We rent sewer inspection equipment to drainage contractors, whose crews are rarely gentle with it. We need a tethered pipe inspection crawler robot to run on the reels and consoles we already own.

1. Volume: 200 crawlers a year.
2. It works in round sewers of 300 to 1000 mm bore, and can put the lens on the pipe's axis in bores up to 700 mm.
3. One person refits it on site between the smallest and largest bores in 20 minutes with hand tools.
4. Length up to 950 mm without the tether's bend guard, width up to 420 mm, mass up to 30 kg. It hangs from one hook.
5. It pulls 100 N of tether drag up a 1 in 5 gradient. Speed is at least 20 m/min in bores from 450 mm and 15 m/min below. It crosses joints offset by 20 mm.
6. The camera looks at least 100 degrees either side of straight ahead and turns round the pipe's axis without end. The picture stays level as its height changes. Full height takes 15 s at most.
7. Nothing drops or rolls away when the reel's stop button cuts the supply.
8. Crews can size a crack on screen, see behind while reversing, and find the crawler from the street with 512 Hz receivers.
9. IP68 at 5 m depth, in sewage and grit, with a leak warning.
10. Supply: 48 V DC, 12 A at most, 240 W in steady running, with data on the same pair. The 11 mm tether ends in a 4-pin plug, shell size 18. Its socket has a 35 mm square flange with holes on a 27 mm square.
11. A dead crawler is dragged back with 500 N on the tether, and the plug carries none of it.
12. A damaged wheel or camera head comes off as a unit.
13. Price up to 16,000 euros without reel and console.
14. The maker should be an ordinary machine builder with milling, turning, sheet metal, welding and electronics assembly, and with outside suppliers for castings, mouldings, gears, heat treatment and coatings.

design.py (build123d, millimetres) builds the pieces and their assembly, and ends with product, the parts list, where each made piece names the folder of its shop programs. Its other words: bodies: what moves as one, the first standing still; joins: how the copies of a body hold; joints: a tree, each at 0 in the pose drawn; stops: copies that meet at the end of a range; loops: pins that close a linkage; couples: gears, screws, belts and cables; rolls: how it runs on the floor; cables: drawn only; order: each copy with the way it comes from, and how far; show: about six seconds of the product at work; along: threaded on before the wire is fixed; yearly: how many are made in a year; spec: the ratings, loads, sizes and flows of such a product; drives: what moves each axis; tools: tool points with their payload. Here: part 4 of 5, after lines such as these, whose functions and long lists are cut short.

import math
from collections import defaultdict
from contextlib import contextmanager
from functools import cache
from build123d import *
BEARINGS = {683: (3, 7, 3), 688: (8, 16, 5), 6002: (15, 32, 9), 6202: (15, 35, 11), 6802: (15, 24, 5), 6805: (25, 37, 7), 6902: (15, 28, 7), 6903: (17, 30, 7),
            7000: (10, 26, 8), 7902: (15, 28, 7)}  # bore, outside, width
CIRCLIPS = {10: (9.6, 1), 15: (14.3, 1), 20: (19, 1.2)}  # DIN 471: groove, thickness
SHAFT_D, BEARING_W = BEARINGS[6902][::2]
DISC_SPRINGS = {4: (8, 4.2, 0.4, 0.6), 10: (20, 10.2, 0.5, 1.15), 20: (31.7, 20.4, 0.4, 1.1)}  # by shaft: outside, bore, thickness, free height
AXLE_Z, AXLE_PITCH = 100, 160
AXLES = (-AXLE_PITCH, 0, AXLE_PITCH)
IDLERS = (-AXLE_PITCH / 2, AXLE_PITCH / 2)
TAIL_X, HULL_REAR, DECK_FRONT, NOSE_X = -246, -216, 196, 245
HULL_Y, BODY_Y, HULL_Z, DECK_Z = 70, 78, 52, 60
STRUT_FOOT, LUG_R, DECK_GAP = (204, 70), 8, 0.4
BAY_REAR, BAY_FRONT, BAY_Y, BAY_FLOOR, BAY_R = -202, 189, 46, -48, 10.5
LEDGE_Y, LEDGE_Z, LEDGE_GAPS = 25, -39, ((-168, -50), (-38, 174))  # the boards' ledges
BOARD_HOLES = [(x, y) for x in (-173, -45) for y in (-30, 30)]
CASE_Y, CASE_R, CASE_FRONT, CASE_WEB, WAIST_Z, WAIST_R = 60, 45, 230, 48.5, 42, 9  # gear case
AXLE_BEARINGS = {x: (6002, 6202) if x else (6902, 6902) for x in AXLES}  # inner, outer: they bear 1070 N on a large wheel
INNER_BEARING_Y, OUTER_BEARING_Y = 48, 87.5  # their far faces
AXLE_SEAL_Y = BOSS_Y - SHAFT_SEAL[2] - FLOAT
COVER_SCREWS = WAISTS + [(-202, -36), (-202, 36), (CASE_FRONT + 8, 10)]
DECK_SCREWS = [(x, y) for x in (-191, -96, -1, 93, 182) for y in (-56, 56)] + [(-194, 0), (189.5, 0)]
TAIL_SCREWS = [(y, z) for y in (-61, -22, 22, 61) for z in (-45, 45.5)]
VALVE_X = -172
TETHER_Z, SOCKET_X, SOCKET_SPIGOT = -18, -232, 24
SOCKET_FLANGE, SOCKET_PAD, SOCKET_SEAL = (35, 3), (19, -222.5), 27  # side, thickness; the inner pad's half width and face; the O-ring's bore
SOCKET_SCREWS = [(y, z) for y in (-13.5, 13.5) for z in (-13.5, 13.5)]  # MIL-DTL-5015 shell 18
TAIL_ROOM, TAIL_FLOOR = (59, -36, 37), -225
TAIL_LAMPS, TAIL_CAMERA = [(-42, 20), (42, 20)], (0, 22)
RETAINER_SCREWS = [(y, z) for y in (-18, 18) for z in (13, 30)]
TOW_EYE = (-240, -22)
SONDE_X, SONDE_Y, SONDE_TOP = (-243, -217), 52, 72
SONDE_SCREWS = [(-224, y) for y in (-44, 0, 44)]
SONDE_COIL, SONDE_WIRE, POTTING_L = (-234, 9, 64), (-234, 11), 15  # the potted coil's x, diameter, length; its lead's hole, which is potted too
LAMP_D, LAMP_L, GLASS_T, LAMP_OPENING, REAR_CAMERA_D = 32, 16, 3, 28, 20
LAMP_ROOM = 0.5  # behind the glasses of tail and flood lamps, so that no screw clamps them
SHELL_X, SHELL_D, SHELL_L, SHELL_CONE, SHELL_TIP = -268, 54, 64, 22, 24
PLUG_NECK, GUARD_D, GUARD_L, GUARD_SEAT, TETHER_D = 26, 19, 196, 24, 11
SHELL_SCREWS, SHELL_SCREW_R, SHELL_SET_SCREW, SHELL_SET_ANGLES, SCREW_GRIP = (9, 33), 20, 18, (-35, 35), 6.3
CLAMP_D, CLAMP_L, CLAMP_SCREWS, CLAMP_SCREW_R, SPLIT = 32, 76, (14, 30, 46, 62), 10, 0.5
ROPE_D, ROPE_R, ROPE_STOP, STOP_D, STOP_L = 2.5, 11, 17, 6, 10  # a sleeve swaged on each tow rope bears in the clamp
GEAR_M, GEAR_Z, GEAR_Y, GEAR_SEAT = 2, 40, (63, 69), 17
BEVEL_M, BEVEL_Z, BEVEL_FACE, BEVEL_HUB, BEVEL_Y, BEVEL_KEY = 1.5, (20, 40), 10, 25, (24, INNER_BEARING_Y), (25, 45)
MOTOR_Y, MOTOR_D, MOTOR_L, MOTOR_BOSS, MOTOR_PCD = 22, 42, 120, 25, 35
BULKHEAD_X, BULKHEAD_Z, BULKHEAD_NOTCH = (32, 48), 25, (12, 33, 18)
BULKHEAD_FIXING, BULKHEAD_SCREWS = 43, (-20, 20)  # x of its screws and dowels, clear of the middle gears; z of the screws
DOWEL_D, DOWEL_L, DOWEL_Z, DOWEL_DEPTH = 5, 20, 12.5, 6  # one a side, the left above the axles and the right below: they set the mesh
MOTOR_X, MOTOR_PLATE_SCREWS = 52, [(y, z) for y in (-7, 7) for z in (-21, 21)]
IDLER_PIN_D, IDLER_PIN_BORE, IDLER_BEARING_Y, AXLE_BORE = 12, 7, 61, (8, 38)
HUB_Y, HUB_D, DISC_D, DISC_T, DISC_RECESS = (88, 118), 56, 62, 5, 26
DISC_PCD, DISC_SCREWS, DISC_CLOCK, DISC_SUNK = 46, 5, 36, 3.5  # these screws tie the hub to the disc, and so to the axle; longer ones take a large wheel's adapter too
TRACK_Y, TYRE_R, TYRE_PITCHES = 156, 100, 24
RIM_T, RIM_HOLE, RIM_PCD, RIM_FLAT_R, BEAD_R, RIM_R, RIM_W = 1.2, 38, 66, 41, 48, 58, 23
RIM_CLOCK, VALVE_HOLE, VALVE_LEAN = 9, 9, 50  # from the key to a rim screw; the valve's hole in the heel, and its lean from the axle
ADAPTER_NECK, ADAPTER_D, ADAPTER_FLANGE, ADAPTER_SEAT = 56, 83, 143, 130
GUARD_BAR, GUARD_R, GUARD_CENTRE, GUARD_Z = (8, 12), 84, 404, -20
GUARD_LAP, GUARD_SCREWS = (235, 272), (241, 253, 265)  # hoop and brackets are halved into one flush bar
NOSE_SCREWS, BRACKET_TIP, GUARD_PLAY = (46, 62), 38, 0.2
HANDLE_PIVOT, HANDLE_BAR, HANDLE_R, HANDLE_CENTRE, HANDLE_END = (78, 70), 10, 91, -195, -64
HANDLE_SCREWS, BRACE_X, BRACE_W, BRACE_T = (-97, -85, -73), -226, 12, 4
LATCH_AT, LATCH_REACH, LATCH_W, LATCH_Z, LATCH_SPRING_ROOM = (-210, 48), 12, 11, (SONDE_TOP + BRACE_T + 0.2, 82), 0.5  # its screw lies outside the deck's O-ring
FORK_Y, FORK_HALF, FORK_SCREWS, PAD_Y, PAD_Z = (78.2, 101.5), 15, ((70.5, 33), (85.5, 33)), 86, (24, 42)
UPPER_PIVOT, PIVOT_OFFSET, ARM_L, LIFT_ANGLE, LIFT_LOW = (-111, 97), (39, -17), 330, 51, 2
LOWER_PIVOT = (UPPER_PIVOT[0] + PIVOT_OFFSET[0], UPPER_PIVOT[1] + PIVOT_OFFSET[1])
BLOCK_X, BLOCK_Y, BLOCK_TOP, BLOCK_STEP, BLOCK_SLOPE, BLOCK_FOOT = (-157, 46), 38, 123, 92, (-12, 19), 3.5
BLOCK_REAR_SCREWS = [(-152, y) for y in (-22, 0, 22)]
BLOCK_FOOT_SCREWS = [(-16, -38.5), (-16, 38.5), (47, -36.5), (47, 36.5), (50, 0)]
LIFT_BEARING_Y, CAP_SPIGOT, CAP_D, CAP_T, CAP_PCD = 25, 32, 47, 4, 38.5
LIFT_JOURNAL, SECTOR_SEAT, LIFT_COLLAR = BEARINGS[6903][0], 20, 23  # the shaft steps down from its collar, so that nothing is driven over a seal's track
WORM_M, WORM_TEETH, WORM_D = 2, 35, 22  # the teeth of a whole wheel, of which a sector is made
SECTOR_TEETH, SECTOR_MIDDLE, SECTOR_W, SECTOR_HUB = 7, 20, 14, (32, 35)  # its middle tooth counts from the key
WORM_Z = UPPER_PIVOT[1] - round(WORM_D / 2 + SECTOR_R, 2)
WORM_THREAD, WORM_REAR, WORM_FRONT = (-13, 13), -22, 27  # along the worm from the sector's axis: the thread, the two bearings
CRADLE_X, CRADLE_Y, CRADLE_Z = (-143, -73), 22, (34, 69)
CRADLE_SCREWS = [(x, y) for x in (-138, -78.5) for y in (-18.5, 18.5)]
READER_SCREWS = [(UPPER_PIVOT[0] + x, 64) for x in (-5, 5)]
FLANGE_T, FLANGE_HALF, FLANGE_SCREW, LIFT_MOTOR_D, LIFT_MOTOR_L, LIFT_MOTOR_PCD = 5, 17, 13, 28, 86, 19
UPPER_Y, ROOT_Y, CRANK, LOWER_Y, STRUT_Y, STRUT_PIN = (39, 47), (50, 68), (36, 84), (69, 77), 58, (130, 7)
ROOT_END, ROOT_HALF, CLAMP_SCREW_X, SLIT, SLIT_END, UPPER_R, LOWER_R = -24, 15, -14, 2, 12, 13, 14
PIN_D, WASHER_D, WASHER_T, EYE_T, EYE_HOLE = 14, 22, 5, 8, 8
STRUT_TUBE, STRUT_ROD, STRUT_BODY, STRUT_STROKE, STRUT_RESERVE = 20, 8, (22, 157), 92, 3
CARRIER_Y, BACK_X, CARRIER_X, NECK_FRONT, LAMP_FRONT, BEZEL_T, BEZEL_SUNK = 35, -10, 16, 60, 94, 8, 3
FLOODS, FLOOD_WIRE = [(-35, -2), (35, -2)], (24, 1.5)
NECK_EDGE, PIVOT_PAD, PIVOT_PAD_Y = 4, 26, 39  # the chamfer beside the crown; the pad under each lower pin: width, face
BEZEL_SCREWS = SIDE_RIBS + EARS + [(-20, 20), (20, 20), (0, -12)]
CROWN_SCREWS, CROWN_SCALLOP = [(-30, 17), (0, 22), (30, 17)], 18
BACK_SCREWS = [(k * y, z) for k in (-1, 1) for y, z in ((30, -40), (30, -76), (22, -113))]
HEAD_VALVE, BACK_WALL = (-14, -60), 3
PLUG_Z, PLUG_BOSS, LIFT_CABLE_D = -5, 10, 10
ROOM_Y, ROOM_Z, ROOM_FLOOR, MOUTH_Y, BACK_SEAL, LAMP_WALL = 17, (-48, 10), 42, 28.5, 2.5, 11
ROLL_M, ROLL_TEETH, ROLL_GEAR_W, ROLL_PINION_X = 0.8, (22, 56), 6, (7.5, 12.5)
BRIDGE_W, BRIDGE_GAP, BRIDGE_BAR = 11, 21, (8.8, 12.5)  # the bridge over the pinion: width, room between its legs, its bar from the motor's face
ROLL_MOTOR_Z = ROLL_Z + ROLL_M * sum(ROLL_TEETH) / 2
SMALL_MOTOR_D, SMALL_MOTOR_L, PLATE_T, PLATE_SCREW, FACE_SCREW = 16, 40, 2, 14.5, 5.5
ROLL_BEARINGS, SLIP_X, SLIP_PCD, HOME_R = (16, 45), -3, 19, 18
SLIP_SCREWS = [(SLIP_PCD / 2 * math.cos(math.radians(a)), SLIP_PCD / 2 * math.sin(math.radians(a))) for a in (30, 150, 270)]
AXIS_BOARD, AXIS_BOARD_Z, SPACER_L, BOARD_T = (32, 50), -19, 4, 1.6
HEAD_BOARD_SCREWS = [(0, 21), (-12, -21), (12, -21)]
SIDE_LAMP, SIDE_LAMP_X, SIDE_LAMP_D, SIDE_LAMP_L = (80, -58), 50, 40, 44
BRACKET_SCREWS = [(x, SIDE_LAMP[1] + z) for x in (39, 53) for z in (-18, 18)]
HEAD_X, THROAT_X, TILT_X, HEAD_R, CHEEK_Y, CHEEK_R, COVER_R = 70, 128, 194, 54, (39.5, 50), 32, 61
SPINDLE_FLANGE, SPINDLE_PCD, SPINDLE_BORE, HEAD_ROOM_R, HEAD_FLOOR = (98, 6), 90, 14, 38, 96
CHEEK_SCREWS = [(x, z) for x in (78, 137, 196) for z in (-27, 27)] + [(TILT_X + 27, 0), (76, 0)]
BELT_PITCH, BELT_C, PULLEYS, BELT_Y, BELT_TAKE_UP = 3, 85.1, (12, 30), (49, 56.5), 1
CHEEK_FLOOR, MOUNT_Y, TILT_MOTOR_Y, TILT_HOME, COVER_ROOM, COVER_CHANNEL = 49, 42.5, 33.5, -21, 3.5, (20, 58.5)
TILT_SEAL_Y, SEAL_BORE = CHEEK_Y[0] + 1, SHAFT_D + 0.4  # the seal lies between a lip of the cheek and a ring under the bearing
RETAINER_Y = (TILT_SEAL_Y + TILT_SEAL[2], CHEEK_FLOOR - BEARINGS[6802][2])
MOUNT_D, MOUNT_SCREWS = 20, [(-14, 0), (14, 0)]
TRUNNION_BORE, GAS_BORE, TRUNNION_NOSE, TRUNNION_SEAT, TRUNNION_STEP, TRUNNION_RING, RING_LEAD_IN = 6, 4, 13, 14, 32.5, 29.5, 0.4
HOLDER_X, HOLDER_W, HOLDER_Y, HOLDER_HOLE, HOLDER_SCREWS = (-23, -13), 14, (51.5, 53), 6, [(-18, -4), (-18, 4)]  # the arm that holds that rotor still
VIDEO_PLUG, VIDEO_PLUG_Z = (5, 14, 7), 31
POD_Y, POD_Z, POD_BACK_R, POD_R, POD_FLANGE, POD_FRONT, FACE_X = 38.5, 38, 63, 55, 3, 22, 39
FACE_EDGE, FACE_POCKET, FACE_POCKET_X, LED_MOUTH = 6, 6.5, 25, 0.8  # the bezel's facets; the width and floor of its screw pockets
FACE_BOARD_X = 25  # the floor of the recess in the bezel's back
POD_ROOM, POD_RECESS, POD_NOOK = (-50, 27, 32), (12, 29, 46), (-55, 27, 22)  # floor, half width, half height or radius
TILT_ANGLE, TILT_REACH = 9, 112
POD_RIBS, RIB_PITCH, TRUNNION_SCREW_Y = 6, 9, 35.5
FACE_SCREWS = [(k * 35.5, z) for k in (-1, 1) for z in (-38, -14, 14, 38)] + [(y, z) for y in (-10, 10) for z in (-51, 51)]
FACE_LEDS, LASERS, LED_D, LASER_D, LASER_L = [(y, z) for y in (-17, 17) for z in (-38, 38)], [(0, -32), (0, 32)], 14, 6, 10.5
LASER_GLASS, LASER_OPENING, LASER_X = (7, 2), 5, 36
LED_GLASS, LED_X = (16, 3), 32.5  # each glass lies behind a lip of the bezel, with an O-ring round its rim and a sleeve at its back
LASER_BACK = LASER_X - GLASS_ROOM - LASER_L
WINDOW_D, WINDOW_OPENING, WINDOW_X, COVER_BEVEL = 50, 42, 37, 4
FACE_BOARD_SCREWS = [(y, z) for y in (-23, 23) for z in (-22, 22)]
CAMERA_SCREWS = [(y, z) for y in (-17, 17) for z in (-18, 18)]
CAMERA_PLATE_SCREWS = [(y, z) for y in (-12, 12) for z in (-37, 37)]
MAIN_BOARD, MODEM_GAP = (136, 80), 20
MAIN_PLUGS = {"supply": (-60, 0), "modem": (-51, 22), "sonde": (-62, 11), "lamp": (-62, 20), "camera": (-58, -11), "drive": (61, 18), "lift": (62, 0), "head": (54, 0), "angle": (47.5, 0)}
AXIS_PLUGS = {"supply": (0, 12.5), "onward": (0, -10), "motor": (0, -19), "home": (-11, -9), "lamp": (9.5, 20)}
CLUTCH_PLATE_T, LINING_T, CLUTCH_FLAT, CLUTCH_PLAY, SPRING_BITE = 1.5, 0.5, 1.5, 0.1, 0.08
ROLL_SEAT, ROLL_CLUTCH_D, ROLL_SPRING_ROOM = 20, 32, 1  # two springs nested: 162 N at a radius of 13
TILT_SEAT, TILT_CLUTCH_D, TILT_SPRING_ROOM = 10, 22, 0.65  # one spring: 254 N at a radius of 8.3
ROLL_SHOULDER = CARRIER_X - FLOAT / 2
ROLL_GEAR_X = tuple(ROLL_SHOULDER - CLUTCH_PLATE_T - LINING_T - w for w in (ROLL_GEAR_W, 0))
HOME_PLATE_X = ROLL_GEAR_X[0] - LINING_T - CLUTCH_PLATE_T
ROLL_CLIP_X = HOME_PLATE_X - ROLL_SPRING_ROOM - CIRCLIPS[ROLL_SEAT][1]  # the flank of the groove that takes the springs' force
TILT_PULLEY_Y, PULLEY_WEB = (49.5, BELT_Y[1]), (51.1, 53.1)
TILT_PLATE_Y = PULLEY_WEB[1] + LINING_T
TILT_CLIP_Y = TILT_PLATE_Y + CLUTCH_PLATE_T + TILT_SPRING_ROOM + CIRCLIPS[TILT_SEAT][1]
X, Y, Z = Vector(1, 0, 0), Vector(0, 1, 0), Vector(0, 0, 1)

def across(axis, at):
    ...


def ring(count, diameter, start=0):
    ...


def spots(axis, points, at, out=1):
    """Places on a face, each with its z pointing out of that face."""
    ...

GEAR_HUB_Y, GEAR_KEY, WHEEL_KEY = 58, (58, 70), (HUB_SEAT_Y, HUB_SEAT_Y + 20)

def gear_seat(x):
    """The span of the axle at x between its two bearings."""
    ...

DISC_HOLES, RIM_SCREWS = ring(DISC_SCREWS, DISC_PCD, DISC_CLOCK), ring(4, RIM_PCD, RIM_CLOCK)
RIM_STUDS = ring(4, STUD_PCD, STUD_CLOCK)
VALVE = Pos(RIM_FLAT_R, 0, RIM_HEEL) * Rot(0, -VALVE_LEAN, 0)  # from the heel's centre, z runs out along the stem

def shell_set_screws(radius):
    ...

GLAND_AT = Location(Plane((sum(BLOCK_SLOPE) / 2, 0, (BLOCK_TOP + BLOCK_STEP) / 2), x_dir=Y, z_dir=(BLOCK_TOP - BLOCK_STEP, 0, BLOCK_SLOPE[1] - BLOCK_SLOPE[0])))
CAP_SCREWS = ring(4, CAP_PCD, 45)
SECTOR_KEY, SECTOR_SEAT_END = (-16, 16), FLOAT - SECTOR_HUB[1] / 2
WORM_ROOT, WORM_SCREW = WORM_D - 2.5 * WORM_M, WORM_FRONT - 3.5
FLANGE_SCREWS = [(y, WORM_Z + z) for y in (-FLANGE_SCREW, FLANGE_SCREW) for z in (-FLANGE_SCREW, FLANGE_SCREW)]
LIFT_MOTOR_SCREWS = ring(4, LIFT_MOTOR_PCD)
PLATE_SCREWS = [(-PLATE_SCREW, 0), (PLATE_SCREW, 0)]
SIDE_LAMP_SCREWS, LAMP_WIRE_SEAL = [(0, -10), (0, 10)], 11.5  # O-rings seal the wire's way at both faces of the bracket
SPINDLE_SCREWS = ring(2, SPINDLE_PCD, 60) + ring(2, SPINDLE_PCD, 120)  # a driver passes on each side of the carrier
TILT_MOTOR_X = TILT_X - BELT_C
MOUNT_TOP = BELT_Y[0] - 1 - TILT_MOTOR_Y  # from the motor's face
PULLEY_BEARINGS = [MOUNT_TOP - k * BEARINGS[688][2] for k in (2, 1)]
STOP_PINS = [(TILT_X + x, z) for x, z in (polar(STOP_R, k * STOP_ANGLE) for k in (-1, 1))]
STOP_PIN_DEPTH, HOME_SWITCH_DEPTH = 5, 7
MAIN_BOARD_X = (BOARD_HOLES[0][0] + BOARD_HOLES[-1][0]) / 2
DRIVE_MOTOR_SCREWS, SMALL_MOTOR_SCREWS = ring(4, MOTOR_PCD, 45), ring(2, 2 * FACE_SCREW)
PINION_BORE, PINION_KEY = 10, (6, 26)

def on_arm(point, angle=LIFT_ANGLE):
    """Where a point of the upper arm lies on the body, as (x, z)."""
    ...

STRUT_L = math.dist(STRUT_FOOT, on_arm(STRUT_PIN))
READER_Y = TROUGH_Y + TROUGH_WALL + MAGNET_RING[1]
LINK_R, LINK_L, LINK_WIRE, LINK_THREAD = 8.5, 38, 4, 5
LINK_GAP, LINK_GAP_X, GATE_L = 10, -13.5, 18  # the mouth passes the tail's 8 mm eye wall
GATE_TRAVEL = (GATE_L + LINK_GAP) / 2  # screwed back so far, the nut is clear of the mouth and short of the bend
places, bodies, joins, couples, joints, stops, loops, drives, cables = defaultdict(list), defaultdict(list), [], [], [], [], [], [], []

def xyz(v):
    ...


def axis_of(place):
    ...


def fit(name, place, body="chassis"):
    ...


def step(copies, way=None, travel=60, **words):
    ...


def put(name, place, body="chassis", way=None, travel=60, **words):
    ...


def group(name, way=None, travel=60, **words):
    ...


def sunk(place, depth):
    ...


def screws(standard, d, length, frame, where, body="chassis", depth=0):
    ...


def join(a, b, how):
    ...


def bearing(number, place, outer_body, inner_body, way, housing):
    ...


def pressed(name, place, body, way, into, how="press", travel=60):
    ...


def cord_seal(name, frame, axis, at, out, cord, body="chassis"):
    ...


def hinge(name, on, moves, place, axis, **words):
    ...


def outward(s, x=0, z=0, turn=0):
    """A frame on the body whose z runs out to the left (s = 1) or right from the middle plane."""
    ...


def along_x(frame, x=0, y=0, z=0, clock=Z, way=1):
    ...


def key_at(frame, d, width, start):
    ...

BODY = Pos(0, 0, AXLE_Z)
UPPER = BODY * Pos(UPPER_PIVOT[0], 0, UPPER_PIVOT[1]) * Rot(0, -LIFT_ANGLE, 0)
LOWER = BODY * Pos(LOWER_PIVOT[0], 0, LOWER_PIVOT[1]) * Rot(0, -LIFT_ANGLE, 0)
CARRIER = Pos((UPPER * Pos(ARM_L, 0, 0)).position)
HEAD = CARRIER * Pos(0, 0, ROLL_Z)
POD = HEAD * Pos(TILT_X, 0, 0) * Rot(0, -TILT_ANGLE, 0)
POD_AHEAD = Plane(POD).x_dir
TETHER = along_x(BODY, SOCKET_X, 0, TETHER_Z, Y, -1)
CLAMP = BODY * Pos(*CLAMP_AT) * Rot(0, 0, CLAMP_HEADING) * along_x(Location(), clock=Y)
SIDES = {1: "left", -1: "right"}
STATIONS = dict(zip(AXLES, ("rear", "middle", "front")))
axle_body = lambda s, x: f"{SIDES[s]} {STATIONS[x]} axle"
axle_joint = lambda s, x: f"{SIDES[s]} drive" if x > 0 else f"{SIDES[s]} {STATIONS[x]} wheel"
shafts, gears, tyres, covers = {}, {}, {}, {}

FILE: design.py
def fit_gear_cases():
    hull, wheels = put("Hull", BODY), {}
    for s in SIDES:
        for x in AXLES:
            at, body = outward(s, x), axle_body(s, x)
            inner = bearing(AXLE_BEARINGS[x][0], at * Pos(0, 0, INNER_BEARING_Y), "chassis", body, Y * s, hull)
            with group(body, Y * s, 110):
                shafts[s, x] = put("Axle" if x else "Drive axle", at, body)
                put("Key 5x12", key_at(at, GEAR_SEAT, 5, GEAR_KEY[0]), body, X, 20)
                gears[s, x] = pressed("Axle gear", at, body, -Y * s if x else Y * s, shafts[s, x], "glue", 80)  # keyed; retaining compound keeps it from sliding
            join(inner, shafts[s, x], "press")
            hinge(axle_joint(s, x), "chassis", body, at * Pos(0, 0, HULL_Y), Y)
        at, body = outward(s), axle_body(s, 0)
        put("Key 5x20", key_at(at, SHAFT_D, 5, BEVEL_KEY[0]), body, path=[[10, 0, 0], [0, 0, 100]])
        wheels[s] = put("Bevel wheel", at * Pos(0, 0, MOTOR_Y), body, path=[[0, -30 * s, 0], [0, 0, 120]])
        join(wheels[s], shafts[s, 0], "glue")  # no play for the reversing load to work on
        put("Circlip 15", at * Pos(0, 0, BEVEL_Y[0] - 1), body, path=[[0, -12 * s, 0], [0, 0, 120]])
    with group("drive motors", path=[[7, 0, 0], [0, 0, 120]]):
        bulkhead, pinions, units = put("Bulkhead", BODY), {}, {}
        faces = {s: along_x(BODY, MOTOR_X, s * MOTOR_Y, way=-1) for s in SIDES}
        for s, side in SIDES.items():
            apex, body = along_x(BODY, 0, s * MOTOR_Y), f"{side} pinion"
            first = bearing(6903, apex * Pos(0, 0, BULKHEAD_X[0]), "chassis", body, -X, bulkhead)
            pinions[s] = pressed("Bevel pinion", apex, body, -X, first)  # the anvil reaches that ring through the second seat, which is still empty
            join(bearing(6903, apex * Pos(0, 0, BULKHEAD_X[1] - BEARINGS[6903][2]), "chassis", body, X, bulkhead), pinions[s], "press")
        with group("motor plate", X):
            put("Motor plate", BODY)
            for s, side in SIDES.items():
                units[s] = [fit("Drive motor", faces[s]), fit("Drive motor shaft", faces[s], f"{side} pinion")]
                step(units[s], X)
                screws("ISO10642", 4, 10, faces[s], spots("z", DRIVE_MOTOR_SCREWS, MOTOR_X - BULKHEAD_X[1]))
                put("Key 3x20", key_at(faces[s], PINION_BORE, 3, PINION_KEY[0]), f"{side} pinion", Z, 20)
        screws("ISO4762", 4, 12, BODY, spots("x", MOTOR_PLATE_SCREWS, MOTOR_X))
        for s, side in SIDES.items():
            hinge(f"{side} motor", "chassis", f"{side} pinion", faces[s], X)
            couples.append({"follows": f"{side} motor", "drive": axle_joint(s, 0), "ratio": -s * BEVEL_Z[1] / BEVEL_Z[0], "between": [pinions[s], wheels[s]]})
            drives.append({"joint": f"{side} drive", "by": units[s], "rated": 11, "peak": 20, "speed": 250})  # 6 N m x 2, at 92 %
    for s, side in SIDES.items():
        pressed("Bulkhead dowel", outward(s, BULKHEAD_FIXING, s * DOWEL_Z) * Pos(0, 0, BAY_Y - DOWEL_DEPTH), "chassis", Y * s, hull)
        screws("ISO4762", 4, 16, BODY, spots("y", [(BULKHEAD_FIXING, z) for z in BULKHEAD_SCREWS], s * CASE_Y, s), depth=6)
        for x in IDLERS:
            at, body = outward(s, x, turn=180 / GEAR_Z), f"{side} {STATIONS[2 * x]} idler"
            pin_copy = pressed("Idler pin", at, "chassis", Y * s, hull, "glue")  # its outer end lies in the cover
            with group(body, Y * s):
                idler = put("Idler gear", at, body)
                join(bearing(6902, at * Pos(0, 0, IDLER_BEARING_Y), body, "chassis", -Y * s, idler), pin_copy, "press")
            put("Circlip 15", at * Pos(0, 0, IDLER_BEARING_Y + BEARING_W), "chassis", Y * s)
            hinge(body, "chassis", body, at * Pos(0, 0, sum(GEAR_Y) / 2), Y)
            ahead, behind = x + AXLE_PITCH // 2, x - AXLE_PITCH // 2
            couples[:0] = [{"follows": body, "drive": axle_joint(s, ahead), "ratio": -1, "between": [idler, gears[s, ahead]]},
                           {"follows": axle_joint(s, behind), "drive": body, "ratio": -1, "between": [gears[s, behind], idler]}]
        cord_seal("Gear case O-ring", BODY, "y", s * HULL_Y, s, 2)
        with group(f"{side} cover", Y * s, 80):
            covers[s] = put(f"Side cover {side}", BODY)
            for x in AXLES:
                join(bearing(AXLE_BEARINGS[x][1], outward(s, x) * Pos(0, 0, gear_seat(x)[1]), "chassis", axle_body(s, x), -Y * s, covers[s]), shafts[s, x], "press")
        screws("ISO10642", 4, 16, BODY, spots("y", COVER_SCREWS, s * BODY_Y, s))
        for x in AXLES:
            pressed("Shaft seal", outward(s, x) * Pos(0, 0, AXLE_SEAL_Y), "chassis", Y * s, covers[s])


MODEM_Z = LEDGE_Z + SPACER_L
MAIN_BOARD_Z = MODEM_Z + BOARD_T + MODEM_GAP


def fit_boards():
    """The main board lies on top, with its sockets and fuses open to the deck; the tail's leads are plugged in now."""
    step([fit("Spacer M3", BODY * place) for place in spots("z", BOARD_HOLES, LEDGE_Z)], Z, 110)
    put("Modem", BODY * Pos(MAIN_BOARD_X, 0, MODEM_Z), way=Z, travel=110)
    step([fit("Standoff", BODY * place) for place in spots("z", BOARD_HOLES, MODEM_Z + BOARD_T)], Z, 110)
    put("Main board", BODY * Pos(MAIN_BOARD_X, 0, MAIN_BOARD_Z), way=Z, travel=80)
    screws("ISO4762", 3, 6, BODY, spots("z", BOARD_HOLES, MAIN_BOARD_Z + BOARD_T))


def fit_tail():
    with group("tail", -X):
        tail = put("Tail", BODY)
        for (y, z), glass, unit in [*((p, "Lamp glass", "Lamp") for p in TAIL_LAMPS), (TAIL_CAMERA, "Rear window", "Rear camera")]:
            at = along_x(BODY, TAIL_FLOOR, y, z, way=-1)
            pressed(glass, at * Pos(0, 0, LAMP_L + LAMP_ROOM), "chassis", X, tail, "glue")
            pressed(unit, at, "chassis", X, tail, "glue")  # bedded in heat-conducting silicone
        put("Tail retainer", BODY * Location(across("x", TAIL_FLOOR)), way=X)
        screws("ISO4762", 3, 8, BODY, spots("x", RETAINER_SCREWS, TAIL_FLOOR + PLATE_T))
        cord_seal("Socket O-ring", TETHER, "z", 0, 1, 1.5)
        put("Tether socket", TETHER, way=-X)
        screws("ISO4762", 3, 8, TETHER, spots("z", SOCKET_SCREWS, SOCKET_FLANGE[1]))
        cord_seal("Tail O-ring", BODY, "x", HULL_REAR, 1, 2)
        pressed("Sonde coil", outward(1, SONDE_COIL[0], DECK_Z + SONDE_COIL[1] / 2 + 0.05) * Pos(0, 0, -SONDE_COIL[2] / 2), "chassis", Z, tail, "glue")
        join(put("Wire potting", BODY * Pos(*SONDE_WIRE, DECK_Z - POTTING_L), in_place="poured"), tail, "glue")
        put("Sonde cover", BODY, way=Z)
        screws("ISO4762", 3, 12, BODY, spots("z", SONDE_SCREWS, SONDE_TOP), depth=6)
    screws("ISO4762", 4, 20, BODY, spots("x", [p for p in TAIL_SCREWS if p[1] > 0], TAIL_X, -1), depth=18)
    screws("ISO4762", 4, 20, BODY, spots("x", [p for p in TAIL_SCREWS if p[1] < 0], SOCKET_X, -1), depth=4)


LIFT_SHAFT = UPPER * Location(Plane((0, 0, 0), x_dir=Z, z_dir=Y))
LIFT_MOTOR = along_x(BODY, CRADLE_X[1] + FLANGE_T, 0, WORM_Z, way=-1)


def fit_deck():
    """The lift is built on the deck, whose leads are plugged in while it is held over the open bay."""
    with group("deck", Z, 80):
        put("Deck", BODY)
        fit_lift_drive()
        cord_seal("Deck O-ring", BODY, "z", HULL_Z, -1, 2)
    screws("ISO4762", 4, 12, BODY, spots("z", DECK_SCREWS, DECK_Z), depth=4.2)
    put("Fill valve", BODY * Pos(VALVE_X, 0, DECK_Z), way=Z)


def fit_lift_drive():
    cord_seal("Lift block O-ring", BODY, "z", DECK_Z, 1, 2)
    with group("lift drive", Z, 80):
        block = put("Lift block", BODY)
        sector = put("Worm sector", LIFT_SHAFT, "upper arms", -Z, 80)
        with group("lift shaft", Y, 150):
            shaft = put("Lift shaft", LIFT_SHAFT, "upper arms")
            pressed("Magnet ring", LIFT_SHAFT * Pos(0, 0, SECTOR_HUB[1] / 2), "upper arms", Y, shaft, "glue")
            put("Key 6x32", key_at(LIFT_SHAFT, SECTOR_SEAT, 6, SECTOR_KEY[0]), "upper arms", axis_of(UPPER), 20)
        put("Sector spacer", LIFT_SHAFT, "upper arms", -Y, 70)
        for s in SIDES:
            at = outward(s, *UPPER_PIVOT)
            join(bearing(6903, at * Pos(0, 0, LIFT_BEARING_Y), "chassis", "upper arms", Y * s, block), shaft, "press")
            with group(f"{SIDES[s]} seal cap", Y * s):
                cap = put("Seal cap", at)
                put("Cap O-ring", at * Pos(0, 0, LIFT_BEARING_Y + BEARING_W + 2.5), way=-Y * s)
                pressed("Shaft seal", at * Pos(0, 0, BLOCK_Y + CAP_T - 7.5), "chassis", Y * s, cap)
            screws("ISO7046", 3, 10, at, spots("z", CAP_SCREWS, BLOCK_Y + CAP_T))
        with group("worm drive", -Z, 70):
            cradle, at = put("Worm cradle", BODY), along_x(BODY, UPPER_PIVOT[0], 0, WORM_Z)
            with group("worm", X, 80):  # both bearings are pressed on at the bench
                worm = put("Worm", at, "worm")
                join(bearing(7000, at * Pos(0, 0, WORM_REAR - BEARINGS[7000][2]), "chassis", "worm", -X, cradle), worm, "press")
                join(bearing(7902, at * Pos(0, 0, WORM_FRONT), "chassis", "worm", X, cradle), worm, "press")
            with group("lift motor", X):
                put("Motor flange", BODY * Pos(0, 0, WORM_Z) * Location(across("x", CRADLE_X[1])))
                unit = [fit("Lift motor", LIFT_MOTOR), fit("Lift motor shaft", LIFT_MOTOR, "worm")]
                step(unit, X)
                screws("ISO10642", 2.5, 8, LIFT_MOTOR, spots("z", LIFT_MOTOR_SCREWS, FLANGE_T))
            screws("ISO4762", 3, 10, BODY, spots("x", FLANGE_SCREWS, CRADLE_X[1] + FLANGE_T))
            screws("ISO4026", 4, 6, at, spots("x", [(0, WORM_SCREW)], 8.5), "worm")
            put("Angle reader", outward(1, *UPPER_PIVOT, 180) * Pos(0, 0, READER_Y), way=Y)
            screws("ISO4762", 2, 8, BODY, spots("y", READER_SCREWS, READER_Y))
        screws("ISO4762", 3, 40, BODY, spots("z", CRADLE_SCREWS, CRADLE_Z[0], -1))
        put("Cable gland", BODY * GLAND_AT, way=axis_of(GLAND_AT))
    screws("ISO4762", 3, 30, BODY, spots("z", BLOCK_REAR_SCREWS, DECK_Z + 25.5))
    screws("ISO4762", 3, 8, BODY, spots("z", BLOCK_FOOT_SCREWS, DECK_Z + BLOCK_FOOT))
    hinge("lift", "chassis", "upper arms", UPPER, -Y, range=[LIFT_LOW - LIFT_ANGLE, 0])
    hinge("lift motor", "chassis", "worm", at, X)
    couples.append({"follows": "lift motor", "drive": "lift", "ratio": -WORM_TEETH, "between": [worm, sector]})
    drives.append({"joint": "lift", "by": unit, "rated": 31, "peak": 47, "speed": 4.5})  # 2 and 3 N m x 35, at 45 %


def fit_roll_motor(at):
    with group("roll motor", -X):
        put("Gearmotor plate", at, "carrier")
        unit = [fit("Head motor", at, "carrier"), fit("Head motor shaft", at, "roll pinion")]
        step(unit, X)
        screws("ISO10642", 2, 5, at, spots("z", SMALL_MOTOR_SCREWS, PLATE_T), "carrier")
        pinion = pressed("Roll pinion", along_x(CARRIER, 0, 0, ROLL_MOTOR_Z, Y), "roll pinion", -X, unit[1], "glue")
    with group("pinion bridge", -X):  # it finds its place on the shaft before the screws are tightened
        bridge = put("Pinion bridge", at, "carrier")
        join(bearing(683, at * Pos(0, 0, BRIDGE_BAR[0]), "carrier", "roll pinion", -X, bridge), unit[1], "glue")
    screws("ISO4762", 2, 16, at, spots("z", PLATE_SCREWS, BRIDGE_BAR[1]), "carrier")
    return unit, pinion


def fit_roll_clutch():
    put("Roll clutch plate", SPINDLE * Pos(0, 0, ROLL_SHOULDER - CLUTCH_PLATE_T), "fork", -X)
    put("Roll lining", SPINDLE * Pos(0, 0, ROLL_GEAR_X[1]), "fork", -X)
    gear = put("Roll gear", SPINDLE, "fork", -X)
    put("Roll lining", SPINDLE * Pos(0, 0, ROLL_GEAR_X[0] - LINING_T), "fork", -X)
    with group("roll home plate", -X):
        plate = put("Roll home plate", SPINDLE * Pos(0, 0, HOME_PLATE_X), "fork")
        pressed("Home magnet", SPINDLE * Pos(-HOME_R, 0, HOME_PLATE_X + CLUTCH_PLATE_T - 2), "fork", -X, plate, "glue")
    for k in range(2):
        put("Roll disc spring", along_x(HEAD, HOME_PLATE_X - ROLL_SPRING_ROOM + (1 - k) * DISC_SPRINGS[ROLL_SEAT][2], way=-1), "fork", -X)
    put("Circlip 20", SPINDLE * Pos(0, 0, ROLL_CLIP_X), "fork", -X)
    return gear


def fit_tilt_clutch(at):
    put("Tilt lining", at * Pos(0, 0, PULLEY_WEB[0] - LINING_T), "pod", -Y)
    pulley, clip = put("Tilt pulley", at, "pod", -Y), at * Pos(0, 0, TILT_CLIP_Y - CIRCLIPS[TILT_SEAT][1])
    put("Tilt lining", at * Pos(0, 0, PULLEY_WEB[1]), "pod", -Y)
    put("Tilt clutch plate", at * Pos(0, 0, TILT_PLATE_Y), "pod", -Y)
    put("Tilt disc spring", clip, "pod", -Y)
    put("Circlip 10", clip, "pod", -Y)
    return pulley


def fit_tilt_motor(at):
    with group("tilt motor", -Y, 70):
        mount = put("Tilt motor mount", at, "fork")
        unit = [fit("Head motor", at, "fork"), fit("Head motor shaft", at, "tilt pulley")]
        step(unit, Y)
        screws("ISO4762", 2, 5, at, spots("z", SMALL_MOTOR_SCREWS, PLATE_T), "fork")
        inner = [bearing(688, at * Pos(0, 0, z), "fork", "tilt pulley", -Y, mount) for z in PULLEY_BEARINGS]
        pulley = put("Motor pulley", at * Pos(0, 0, BELT_Y[0] - TILT_MOTOR_Y), "tilt pulley", -Y)
        for ring_copy in inner:
            join(ring_copy, pulley, "glue")  # a press would take up the play of such small bearings
        join(pulley, unit[1], "glue")
    screws("ISO4762", 3, 10, at, spots("z", MOUNT_SCREWS, MOUNT_TOP), "fork")
    return unit, pulley


def fit_axis_board(frame, floor, z, body):
    at = along_x(frame, floor, 0, z, -Y, -1)
    step([fit("Spacer M2.5", at * place, body) for place in spots("z", HEAD_BOARD_SCREWS, 0)], -X)
    put("Axis board", at * Pos(0, 0, SPACER_L), body, -X)
    screws("ISO4762", 2.5, 10, at, spots("z", HEAD_BOARD_SCREWS, SPACER_L + BOARD_T), body)


def fit_camera():
    """Its leads are long enough to be plugged in while it is held before the pod's mouth."""
    with group("camera", POD_AHEAD, 90):
        at = POD * Location(across("x", POD_RECESS[0]))
        put("Zoom camera", at, "pod")
        put("Camera plate", at, "pod", POD_AHEAD)
        screws("ISO4762", 2, 6, at, spots("z", CAMERA_SCREWS, PLATE_T), "pod")
    screws("ISO4762", 2.5, 6, at, spots("z", CAMERA_PLATE_SCREWS, PLATE_T), "pod")


def fit_tilt_slip_ring():
    """Its capsule turns with the pod and its rotor stays with the fork, so that no lead twists."""
    at, axis = HEAD * Pos(TILT_X, 0, 0), POD * Rot(-90, 0, 0)
    step([capsule := fit("Tilt slip ring", axis, "pod"), rotor := fit("Tilt slip ring rotor", axis, "fork")], Y)
    join(capsule, "Wire trunnion-1", "glue")
    holder = put("Rotor holder", at, "fork", Y)
    screws("ISO4762", 2, 8, at, spots("y", HOLDER_SCREWS, HOLDER_Y[1]), "fork")
    join(pressed("Wire bush", axis, "fork", Y, holder), rotor, "press")


def fit_glass(name, o_ring, sleeve, bezel, x, thick, y=0, z=0):
    """The glass floats in its O-ring; only the sleeve, of the bezel's own metal, is bonded."""
    put(name, along_x(POD, x, y, z), "pod", -POD_AHEAD)
    put(o_ring, along_x(POD, x + thick / 2, y, z), "pod", -POD_AHEAD)
    return pressed(sleeve, along_x(POD, 0, y, z), "pod", -POD_AHEAD, bezel, "glue")


def fit_face():
    cord_seal("Pod O-ring", POD, "x", POD_FRONT, 1, 1.5, "pod")
    with group("face", POD_AHEAD):
        bezel = put("Face bezel", POD, "pod")
        fit_glass("Camera window", "Window O-ring", "Window ring", bezel, WINDOW_X - GLASS_T, GLASS_T)
        for y, z in FACE_LEDS:
            fit_glass("LED glass", "LED O-ring", "LED sleeve", bezel, LED_X, LED_GLASS[1], y, z)
            put("LED lens", along_x(POD, FACE_BOARD_X, y, z), "pod", -POD_AHEAD)
        for y, z in LASERS:
            sleeve = fit_glass("Laser glass", "Laser O-ring", "Laser sleeve", bezel, LASER_X, LASER_GLASS[1], y, z)
            pressed("Laser", along_x(POD, LASER_BACK, y, z), "pod", -POD_AHEAD, sleeve, "glue")
        put("Face board", POD * Location(across("x", FACE_BOARD_X - BOARD_T)), "pod", -POD_AHEAD)
        screws("ISO4762", 2, 6, POD, spots("x", FACE_BOARD_SCREWS, FACE_BOARD_X - BOARD_T, -1), "pod")
    screws("ISO4762", 2.5, 8, POD, spots("x", FACE_SCREWS, FACE_POCKET_X), "pod")


SPINDLE = along_x(HEAD)
TILT_MOTOR = HEAD * Location(Plane((TILT_MOTOR_X, -TILT_MOTOR_Y, 0), x_dir=Z, z_dir=-Y))


def fit_head():
    fork = put("Fork", HEAD, "fork")
    with group("pod", X, 120):
        pod = put("Pod", POD, "pod")
        pressed("Home magnet", POD * sunk(spots("y", [(TILT_HOME, 0)], -POD_Y, -1)[0], 2), "pod", -Y, pod, "glue")
    pins = [pressed("Stop pin", HEAD * sunk(place, STOP_PIN_DEPTH), "fork", Y, fork) for place in spots("y", STOP_PINS, CHEEK_FLOOR)]
    for s in SIDES:
        at = POD * Rot(-90 * s, 0, 0)
        put("Tilt seal", at * Pos(0, 0, TILT_SEAL_Y), "fork", Y * s)
        put("Seal retainer", at, "fork", Y * s)
        inner = bearing(6802, at * Pos(0, 0, RETAINER_Y[1]), "fork", "pod", Y * s, fork)
        with group(f"{SIDES[s]} trunnion", Y * s):
            shaft = put("Wire trunnion" if s > 0 else "Drive trunnion", at, "pod")
            put("Trunnion O-ring", at * Pos(0, 0, TRUNNION_RING), "pod", -Y * s)
        join(inner, shaft, "press")
        screws("ISO4026", 3, 6, POD, spots("x", [(s * TRUNNION_SCREW_Y, 0)], POD_FRONT), "pod", POD_FRONT - 6 - TRUNNION_SEAT / 2 + 1)
    fit_tilt_slip_ring()
    fit_camera()
    fit_face()
    pressed("Home switch", HEAD * sunk(spots("y", [(TILT_X + TILT_HOME, 0)], -CHEEK_FLOOR, -1)[0], HOME_SWITCH_DEPTH), "fork", -Y, fork, "glue")
    unit, small = fit_tilt_motor(TILT_MOTOR)
    large = fit_tilt_clutch(at)
    belt = put("Tilt belt", HEAD * Location(across("y", -BELT_Y[0])) * Pos(TILT_MOTOR_X, 0, 0), "fork", in_place="wound")  # looped on with the mount slid forward, which is then drawn back and screwed tight
    for s in SIDES:
        cord_seal("Cheek O-ring", HEAD, "y", s * CHEEK_Y[1], s, 1.5, "fork")
        turn = HEAD * Rot(90 - 90 * s, 0, 0)
        put("Cheek cover", turn, "fork", Y * s)
        screws("ISO4762", 3, 8, turn, spots("y", CHEEK_SCREWS[:6], CHEEK_Y[1] + 2), "fork")
        screws("ISO4762", 3, 12, turn, spots("y", CHEEK_SCREWS[6:], CHEEK_Y[1] + 6), "fork")
    fit_axis_board(HEAD, HEAD_FLOOR, 0, "fork")
    pressed("Video plug", HEAD * Pos(HEAD_FLOOR, 0, VIDEO_PLUG_Z), "fork", -X, fork, "glue")
    cord_seal("Spindle O-ring", HEAD, "x", HEAD_X, -1, 1.5, "fork")
    hinge("tilt", "fork", "pod", POD, -Y, range=[-TILT_REACH - TILT_ANGLE, TILT_REACH - TILT_ANGLE])
    stops.extend({"joint": "tilt", "at": k * TILT_REACH - TILT_ANGLE, "between": ["Wire trunnion-1", stop]} for k, stop in zip((-1, 1), pins))
    hinge("tilt motor", "fork", "tilt pulley", TILT_MOTOR, -Y)
    couples.append({"follows": "tilt motor", "drive": "tilt", "between": [small, large], "belt": belt})
    drives.append({"joint": "tilt", "by": unit, "rated": 0.9, "peak": 1.5, "speed": 30})

def fit_carrier():
    carrier = put("Carrier", CARRIER, "carrier")
    front = bearing(6805, SPINDLE * Pos(0, 0, ROLL_BEARINGS[1]), "carrier", "fork", X, carrier)
    pressed("Roll seal", along_x(HEAD, NECK_FRONT - 7.5), "carrier", X, carrier)
    for y, z in FLOODS:
        pressed("Lamp", along_x(CARRIER, LAMP_FRONT - LAMP_L, y, z), "carrier", X, carrier, "glue")  # bedded in heat-conducting silicone
        cord_seal("Lamp O-ring", CARRIER * Pos(0, y, z), "x", LAMP_FRONT, 1, 1.5, "carrier")
    with group("lamp bezel", X):
        bezel = put("Lamp bezel", CARRIER, "carrier")
        for y, z in FLOODS:
            pressed("Lamp glass", along_x(CARRIER, LAMP_FRONT + LAMP_ROOM, y, z), "carrier", -X, bezel, "glue")
    screws("ISO4762", 3, 10, CARRIER, spots("x", BEZEL_SCREWS, LAMP_FRONT + BEZEL_T), "carrier", BEZEL_SUNK)
    with group("spindle", X, 100):
        spindle = put("Spindle", SPINDLE, "fork")
        pressed("Seal sleeve", SPINDLE, "fork", -X, spindle, "glue", 70)
    join(front, spindle, "press")  # the anvil reaches that ring through the rear seat, which is still empty
    join(bearing(6805, SPINDLE * Pos(0, 0, ROLL_BEARINGS[0]), "carrier", "fork", -X, carrier), spindle, "press")
    fit_axis_board(CARRIER, ROOM_FLOOR, AXIS_BOARD_Z, "carrier")
    motor = along_x(CARRIER, CARRIER_X, 0, ROLL_MOTOR_Z, Y, -1)
    unit, pinion = fit_roll_motor(motor)
    gear = fit_roll_clutch()
    cord_seal("Carrier O-ring", CARRIER, "x", CARRIER_X, -1, 1.5, "carrier")
    with group("carrier back", -X, 70):
        back, at = put("Carrier back", CARRIER, "carrier"), HEAD * Location(across("x", SLIP_X))
        step([fit("Slip ring", at, "carrier"), rotor := fit("Slip ring rotor", at * Pos(0, 0, 13), "fork")], X)
        sleeve = pressed("Rotor sleeve", at * Pos(0, 0, 29), "fork", X, rotor)  # it turns the rotor, whose two plugs go ahead of it through the spindle
        screws("ISO4762", 2, 5, at, spots("z", SLIP_SCREWS, 1.5), "carrier")
        pressed("Home switch", along_x(HEAD, SLIP_X - 3.5, 0, -HOME_R), "carrier", X, back, "glue")
        put("Head socket", along_x(CARRIER, BACK_X - PLUG_BOSS, 0, PLUG_Z, way=-1), "carrier", -X)
        put("Head valve", along_x(CARRIER, BACK_X, *HEAD_VALVE, way=-1), "carrier", -X)
    join(sleeve, spindle, "press")
    screws("ISO4762", 3, 20, CARRIER, spots("x", BACK_SCREWS, BACK_X, -1), "carrier", 12)
    screws("ISO4762", 3, 14, CARRIER, spots("x", CROWN_SCREWS, BACK_X, -1), "carrier", CROWN_SCALLOP)
    with group("head", X, 120):  # the slip ring's leads are plugged into its open end first
        fit_head()
    screws("ISO10642", 3, 12, SPINDLE, spots("z", SPINDLE_SCREWS, HEAD_X - SPINDLE_FLANGE[1], -1), "fork")
    for s in SIDES:
        turn = CARRIER * Pos(0, 0, SIDE_LAMP[1]) * Rot(90 - 90 * s, 0, 0)
        with group(f"{SIDES[s]} lamp bracket", Y * s):
            put("Lamp bracket", turn, "carrier")
            cord_seal("Wire O-ring", turn * Pos(SIDE_LAMP_X - 4, 0, 0), "y", CARRIER_Y, -1, 1.5, "carrier")
        screws("ISO4762", 3, 12, turn, spots("y", [(x, z - SIDE_LAMP[1]) for x, z in BRACKET_SCREWS], CARRIER_Y + 6), "carrier")
        with group(f"{SIDES[s]} lamp", X):
            at = along_x(turn, SIDE_LAMP_X, SIDE_LAMP[0], 0, Y)
            lamp = put("Side lamp", at, "carrier")
            cord_seal("Wire O-ring", at, "z", 0, -1, 1.5, "carrier")
            put("Lamp", at * Pos(0, 0, SIDE_LAMP_L - LAMP_L), "carrier", X)
            with group(f"{SIDES[s]} lamp ring", X):
                rim = put("Lamp ring", at, "carrier")
                pressed("Lamp glass", at * Pos(0, 0, SIDE_LAMP_L), "carrier", -X, rim, "glue")
            join(rim, lamp, "glue")  # sealed for life: the lamp is changed as a whole
        screws("ISO10642", 3, 12, at, spots("z", SIDE_LAMP_SCREWS, -8, -1), "carrier")
    hinge("level", "upper arms", "carrier", CARRIER, -Y)
    joints.insert(0, joints.pop())
    hinge("head roll", "carrier", "fork", HEAD * Pos(sum(ROLL_BEARINGS) / 2, 0, 0), X)
    hinge("roll motor", "carrier", "roll pinion", motor, X)
    couples.append({"follows": "roll motor", "drive": "head roll", "ratio": -ROLL_TEETH[1] / ROLL_TEETH[0], "between": [pinion, gear]})
    drives.append({"joint": "head roll", "by": unit, "rated": 0.9, "peak": 1.5, "speed": 30})


def cone_washer(frame, point, y, s, body):
    at = frame * spots("y", [point], s * y, s)[0]
    put("Cone washer", at, body, Y * s)
    screws("ISO7046", 5, 12, at, [Pos(0, 0, WASHER_T)], body)


def fit_linkage():
    with group("carrier", Z, 150):
        fit_carrier()
    for s, side in SIDES.items():
        out = lambda frame, point, y: frame * spots("y", [point], s * y, s)[0]
        put("Upper head pin", out(CARRIER, (0, 0), CARRIER_Y), "carrier", Y * s)
        put("Lower head pin", out(CARRIER, PIVOT_OFFSET, PIVOT_PAD_Y), "carrier", Y * s)
        put("Lower foot pin", out(BODY, LOWER_PIVOT, BLOCK_Y), "chassis", Y * s)
        put("Strut pin", out(BODY, STRUT_FOOT, UPPER_Y[1]), "chassis", Y * s)
        with group(f"{side} upper arm", Y * s):
            arm = put(f"Upper arm {side}", UPPER, "upper arms")
            pressed("Pivot bush", out(UPPER, (ARM_L, 0), UPPER_Y[0] - 1), "upper arms", -Y * s, arm)
            put("Strut pin", out(UPPER, STRUT_PIN, UPPER_Y[1]), "upper arms", Y * s)
        join(arm, "Lift shaft-1", "clamp")
        cone_washer(UPPER, (0, 0), ROOT_Y[1], s, "upper arms")
        screws("ISO4762", 5, 25, UPPER, spots("z", [(CLAMP_SCREW_X, s * sum(ROOT_Y) / 2)], ROOT_HALF + 1), "upper arms", 6)
        cone_washer(CARRIER, (0, 0), UPPER_Y[1] + 0.2, s, "carrier")
        top = on_arm(STRUT_PIN)
        strut = BODY * Pos(STRUT_FOOT[0], s * STRUT_Y, STRUT_FOOT[1]) * Rot(0, -math.degrees(math.atan2(top[1] - STRUT_FOOT[1], top[0] - STRUT_FOOT[0])), 0)
        step([fit("Strut tube", strut, f"{side} strut"), fit("Strut rod", strut, f"{side} strut rod")], Y * s)
        cone_washer(UPPER, STRUT_PIN, STRUT_Y + EYE_T / 2 + 0.1, s, "upper arms")
        foot = out(BODY, STRUT_FOOT, STRUT_Y + EYE_T / 2 + 0.1)
        put("Washer M5", foot, way=Y * s)
        screws("ISO7380", 5, 8, foot, [Pos(0, 0, 1)])
        with group(f"{side} lower arm", Y * s):
            lower = put("Lower arm", LOWER * Pos(0, s * sum(LOWER_Y) / 2, 0), f"{side} lower arm")
            for x in (0, ARM_L):
                pressed("Pivot bush", out(LOWER, (x, 0), LOWER_Y[0] - 1), f"{side} lower arm", -Y * s, lower)
        cone_washer(BODY, LOWER_PIVOT, LOWER_Y[1] + 0.2, s, "chassis")
        cone_washer(CARRIER, PIVOT_OFFSET, LOWER_Y[1] + 0.2, s, "carrier")
        hinge(f"{side} lower pivot", "chassis", f"{side} lower arm", LOWER * Pos(0, s * sum(LOWER_Y) / 2, 0), -Y)
        hinge(f"{side} strut foot", "chassis", f"{side} strut", strut, -Y)
        eye = xyz((strut * Pos(STRUT_L, 0, 0)).position)
        joints.append({"name": f"{side} strut stroke", "type": "slide", "on": f"{side} strut", "moves": f"{side} strut rod", "at": eye, "axis": xyz(Plane(strut).x_dir), "range": [STRUT_RESERVE - STRUT_STROKE, STRUT_RESERVE]})
        loops.append({"between": [f"{side} lower arm", "carrier"], "at": xyz((LOWER * Pos(ARM_L, s * sum(LOWER_Y) / 2, 0)).position), "axis": [0, 1, 0]})
        loops.append({"between": [f"{side} strut rod", "upper arms"], "at": eye, "axis": [0, 1, 0]})
    put("Head plug", along_x(CARRIER, BACK_X - PLUG_BOSS, 0, PLUG_Z, way=-1), "carrier", -X)


def fit_hoops():
    for s, side in SIDES.items():
        put(f"Handle fork {side}", BODY, way=Y * s)
        screws("ISO4762", 5, 16, BODY, spots("y", FORK_SCREWS, s * (PAD_Y + 6), s))
        put("Guard bracket", BODY * Pos(0, 0, GUARD_Z) * Rot(90 - 90 * s, 0, 0), way=X)
        screws("ISO7380", 6, 16, BODY, spots("x", [(s * y, GUARD_Z) for y in NOSE_SCREWS], NOSE_X))
    put("Guard hoop", BODY, way=X)
    with group("handle", path=[[-160, 0, 0]]):
        bow = put("Handle hoop", BODY, "handle")
        brace = pressed("Handle brace", BODY * Pos(0, 0, SONDE_TOP), "handle", Z, bow, "weld")
        for s in SIDES:
            at = BODY * Pos(0, s * HANDLE_R, 0)
            put("Handle bar", at, "handle", -Z)
            screws("ISO10642", 4, 18, at, spots("z", [(x, 0) for x in HANDLE_SCREWS], HANDLE_PIVOT[1] - 8, -1), "handle")
    for s in SIDES:
        put("Shoulder screw", BODY * spots("y", [HANDLE_PIVOT], s * FORK_Y[1], s)[0], way=Y * s)
        screws("ISO10642", 4, 8, BODY, spots("y", [(x, GUARD_Z) for x in GUARD_SCREWS], s * (GUARD_R + GUARD_BAR[0] / 2), s))
    latch, top = BODY * Pos(*LATCH_AT, 0), LATCH_Z[1] + LATCH_SPRING_ROOM
    put("Handle latch", latch, "handle latch", Z)
    put("Latch spring", latch * Pos(0, 0, top), "handle latch", Z)  # its friction keeps the latch where it is turned
    screws("ISO4762", 4, 30, latch, spots("z", [(0, 0)], top))
    hinge("handle latch", "chassis", "handle latch", latch * Pos(0, 0, LATCH_Z[0]), Z, holds_by="hand")
    hinge("handle", "chassis", "handle", BODY * Pos(HANDLE_PIVOT[0], 0, HANDLE_PIVOT[1]), Y, range=[0, 91], holds_by="hand", after={"lift": LIFT_LOW - LIFT_ANGLE, "handle latch": 90})
    stops.extend([{"joint": "handle", "at": 0, "between": [brace, "Sonde cover-1"]}, {"joint": "handle", "at": 91, "between": ["Handle bar-1", "Handle fork left-1"]}])


def fit_wheels():
    for s in SIDES:
        for x in AXLES:
            at, body, way = outward(s, x), axle_body(s, x), Y * s
            put("Key 5x20", key_at(at, SHAFT_D, 5, WHEEL_KEY[0]), body, X, 20)
            with group(body + " small wheel", way):
                hub = put("Wheel hub", at, body)
                pressed("Small tyre", at, body, way, hub)
            put("Wheel disc", at, body, way)
            put("Large washer M6", at * Pos(0, 0, HUB_Y[1] + DISC_T - 1.5), body, way)
            screws("ISO4762", 6, 16, at, [Pos(0, 0, HUB_Y[1] + DISC_T + 0.1)], body)
            if x == 0:
                screws("ISO4762", 4, 10, at, spots("z", DISC_HOLES, HUB_Y[1] + DISC_T), body, DISC_SUNK)
                continue
            put("Wheel adapter", at, body, way)
            screws("ISO4762", 4, 20, at, spots("z", DISC_HOLES, ADAPTER_SEAT), body)
            rim = at * Pos(0, 0, TRACK_Y) * Rot(0, 0, RIM_CLOCK + 45 + 90 * (s < 0))
            with group(body + " large wheel", way, 80):  # it goes on and comes off whole, inflated
                dish = put("Rim half", rim, body)
                for place in spots("z", RIM_STUDS, 0, -1):
                    pressed("Rim stud", rim * place, body, -way, dish, "weld", 20)
                step([tyre := fit("Tyre", rim, body), fit("Inner tube", rim, body)], -way, 80)
                put("Inner rim half", rim * Rot(180, 0, 0), body, -way)
                step([fit("Rim nut", rim * place, body) for place in spots("z", RIM_STUDS, -RIM_T, -1)], -way)
                put("Tube valve", rim, body, path=[xyz(axis_of(rim * VALVE) * 8), xyz(way * 40)])
            holes = spots("z", ring(4, RIM_PCD, 45), RIM_T)
            step([fit("Washer M8", rim * place, body) for place in holes], way)
            step([fit("Spring washer M8", rim * place * Pos(0, 0, 1.6), body) for place in holes], way)
            screws("ISO4762", 8, 16, rim, [place * Pos(0, 0, 3.6) for place in holes], body)
            tyres[s, x] = tyre


def fit_halves(name, at, stations, radius):
    put(name, at, way=Plane(at).y_dir)
    put(name, at * Rot(0, 0, 180), way=-Plane(at).y_dir)
    for turn in (at, at * Rot(0, 0, 180)):
        screws("ISO4762", 3, 12, turn, spots("y", [(radius, z) for z in stations], SCREW_GRIP))


SHELL = TETHER * Pos(0, 0, SOCKET_X - SHELL_X)
GUARD_END = SHELL * Pos(0, 0, SHELL_L - GUARD_SEAT + GUARD_L)
FERRULE_X, FERRULE_L, ROPE_SLEEVE_L, EYE_R = -24, 16, 34, 5  # the first: from the centre of the link's far end
TOW_LINKS = {s: BODY * Pos(TOW_EYE[0] - LINK_R + 0.5, s * (HULL_Y + BODY_Y) / 2, TOW_EYE[1]) * Rot(90 - 90 * s, 0, 0) for s in SIDES}
ROPE_EYES = {s: TOW_LINKS[s] * Pos(-LINK_L, 0, 0) * Rot(0, 0, swing) for s, swing in ((1, 30), (-1, 45))}
ROPE_SLEEVES = {s: BODY * Location(Plane(at, z_dir=way)) for s, at, way in ((1, (-392, 36, -46), (-1, -0.1, -0.4)), (-1, (-374, 0, -2), (-1, 0.6, -0.1)))}


def fit_tether():
    plug = put("Tether plug", TETHER, way=-X)
    spring = put("Spring guard", SHELL * Pos(0, 0, SHELL_L - GUARD_SEAT), way=-X)
    fit_halves("Plug shell half", SHELL, SHELL_SCREWS, SHELL_SCREW_R)
    for turn in (SHELL, SHELL * Rot(0, 0, 180)):
        for place in shell_set_screws(PLUG_NECK / 2 + 12):
            screws("ISO4026", 4, 12, turn, [place])
    for held in (plug, spring):
        join("Plug shell half-1", held, "clamp")
    liner = put("Clamp liner", CLAMP, way=axis_of(CLAMP))
    fit_halves("Tether clamp half", CLAMP, CLAMP_SCREWS, CLAMP_SCREW_R)
    join("Tether clamp half-1", liner, "clamp")
    for turn in (CLAMP, CLAMP * Rot(0, 0, 180)):
        put("Rope stop", turn * Pos(0, ROPE_R, ROPE_STOP), way=Plane(turn).y_dir, travel=30)
    for s, at in TOW_LINKS.items():
        link = put("Tow link", at, turn={"at": xyz(at.position), "axis": [0, 0, s], "angle": -90}, path=[[0, s * LINK_GAP_X, 0], [-60, 0, 0]])
        put("Link gate", along_x(at, LINK_GAP_X, LINK_R), way=-X, travel=GATE_TRAVEL)  # it is screwed shut once the link is through the eye
        join(link, "Tail-1", "linked")
        put("Rope ferrule", along_x(ROPE_EYES[s], FERRULE_X, way=-1), way=Z)
        put("Rope sleeve", ROPE_SLEEVES[s], way=Z, travel=20)


for stage in (fit_gear_cases, fit_tail, fit_boards, fit_deck, fit_linkage, fit_hoops, fit_wheels, fit_tether):
    stage()


# ---- Electrics
# 48 V, 12 A: from the reel down the tether, on two pins a pole; the reel's stop button cuts it and so every drive. All peaks together take 9.3 A.
#   Socket -> choke and surge diode on the main board. The diode clamps under 83 V; the parts on this rail bear 100 V.
#   Left and right drive motors (1.9 A, limited to 4) and their encoders: a 5 A fuse, gate driver and MOSFET bridge each, by the two motor cables.
#   The modem (0.5 A fuse) takes power and data from the same pair, ahead of the choke; the rear camera's video goes to the modem's switch.
# 12 V, 5 A: converter on the main board (2 A fuse, cut off above 57 V). Lift motor (1 A, limited to 1.4) and encoder: DRV8871 on the main board, by the lift motor cable.
#   The lift's absolute angle sensor has its own lead and plug: the lift needs no homing run, and stops at the ends of its range, short of the struts'.
#   Rear lamps (0.5 A) and sonde, both switched, and rear camera (0.1 A): behind a resetting fuse on the main board. The lift cable takes 12 V (2.4 A, fused) and the RS-485 bus to the
#   carrier's axis board: roll motor (0.3 A), its encoder and home switch, flood and side lamps (1 A); on through the slip ring (1.1 A) to
#   the fork's axis board: tilt motor (0.3 A), its encoder and home switch; on through the tilt's slip ring (0.35 A a way) to the camera and,
#   from the board's lamp output, to the face board with its LEDs and lasers.
# 5 V, 0.3 A: a regulator on each board, for controllers, encoders and sensors. No axis has a brake: the worm locks itself.
# Video, the blue leads: two Ethernet pairs that pass both axis boards by. Zoom camera -> tilt slip ring -> left cheek -> video plug in the fork -> roll slip ring
#   -> four pins of the head socket -> lift cable -> the modem's switch -> tether.
# Leak watch: hull and head are each filled to 0.6 bar (160 kPa absolute) at their own valve; the main board and the axis boards read the pressure.
#   The head's gas goes from the carrier between the rotor sleeve's lobes to the fork, and on through the right cheek and trunnion to the pod.
# After a clutch has slipped, the axis finds its home switch again: both magnets are on the driven side.
def cable(d, finish, *points):
    """Each point: body, frame, place in that frame, heading."""
    through = [[body, xyz((frame * Pos(*at)).position), xyz((Rot(*frame.orientation) * Pos(*way)).position.normalized())] for body, frame, at, way in points]
    cables.append({"d": d, "finish": finish, "through": through})


def on(body, frame):
    return lambda at, way: (body, frame, at, way)


hull, carrier, fork, pod, arms = on("chassis", BODY), on("carrier", CARRIER), on("fork", HEAD), on("pod", POD), on("upper arms", UPPER)
clamp, gland, guard = on("chassis", CLAMP), on("chassis", BODY * GLAND_AT), on("chassis", GUARD_END)
ORANGE, BLACK, RED, BLUE = "#f2591a plastic", "black plastic", "red plastic", "blue plastic"
MODEM_ENDS, MODEM_SOCKET_Z = [MAIN_BOARD_X + k * MAIN_BOARD[0] / 2 for k in (-1, 1)], MODEM_Z + BOARD_T + 6
main_plug = lambda name, way, s=1: hull((MAIN_BOARD_X + MAIN_PLUGS[name][0], s * MAIN_PLUGS[name][1], MAIN_BOARD_Z + BOARD_T), way)
axis_plug = lambda housing, floor, z: lambda name, way, s=1: housing((floor - SPACER_L - BOARD_T, -s * AXIS_PLUGS[name][0], z + AXIS_PLUGS[name][1]), way)
roll_plug, tilt_plug = axis_plug(carrier, ROOM_FLOOR, AXIS_BOARD_Z), axis_plug(fork, HEAD_FLOOR, 0)
cable(TETHER_D, ORANGE, on("chassis", SHELL)((0, 0, 8), Z), guard((0, 0, 0), Z), hull((-556, 42, -52), (-0.35, 1, -0.55)), clamp((0, 0, -8), Z), clamp((0, 0, CLAMP_L), Z), clamp((0, 0, 170), Z))
for s in SIDES:  # both tow ropes are 420 long from ferrule to end, so that they share the pull, and come taut before the tether
    eye, sleeve, bight = on("chassis", ROPE_EYES[s]), on("chassis", ROPE_SLEEVES[s]), 2 + ROPE_D / 2 - LINK_R
    loop = [eye((FERRULE_X - FERRULE_L, 0, ROPE_D + 0.1), X), eye((FERRULE_X, 0, ROPE_D + 0.1), X), eye((bight - EYE_R, 0, EYE_R), X), eye((bight, 0, 0), -Z), eye((bight - EYE_R, 0, -EYE_R), -X)]
    slack = [hull((-530, 40, -92), (-1, 0.5, -0.1))] if s > 0 else []
    cable(ROPE_D, "stainless steel", *loop, eye((FERRULE_X, 0, 0), -X), eye((FERRULE_X - FERRULE_L, 0, 0), -X), sleeve((0, 0, 0), Z), sleeve((0, 0, ROPE_SLEEVE_L), Z), *slack,
          clamp((0, -ROPE_R * s, -12), Z), clamp((0, -ROPE_R * s, ROPE_STOP + STOP_L + 1), Z))
cable(LIFT_CABLE_D, ORANGE, gland((0, 0, 2), Z), gland((0, 0, 22), Z), hull((20, 0, 178), (-1, 0, 1)), arms((160, 0, 35), (0.5, 0, 0.87)), carrier((-132, 0, -46), (0.2, 0, 1)), carrier((-76, 0, PLUG_Z), X), carrier((-62, 0, PLUG_Z), X))
cable(3.5, RED, hull((SOCKET_X + 14, 0, TETHER_Z), X), hull((-196, 0, -4), (0.6, 0, 1)), hull((-181, 0, 9), X), main_plug("supply", -Z))
cable(3, RED, main_plug("modem", Z), hull((-176, 25, 12), -X), hull((-192, 22, -12), -Z), hull((MODEM_ENDS[0], 17, MODEM_SOCKET_Z), X))
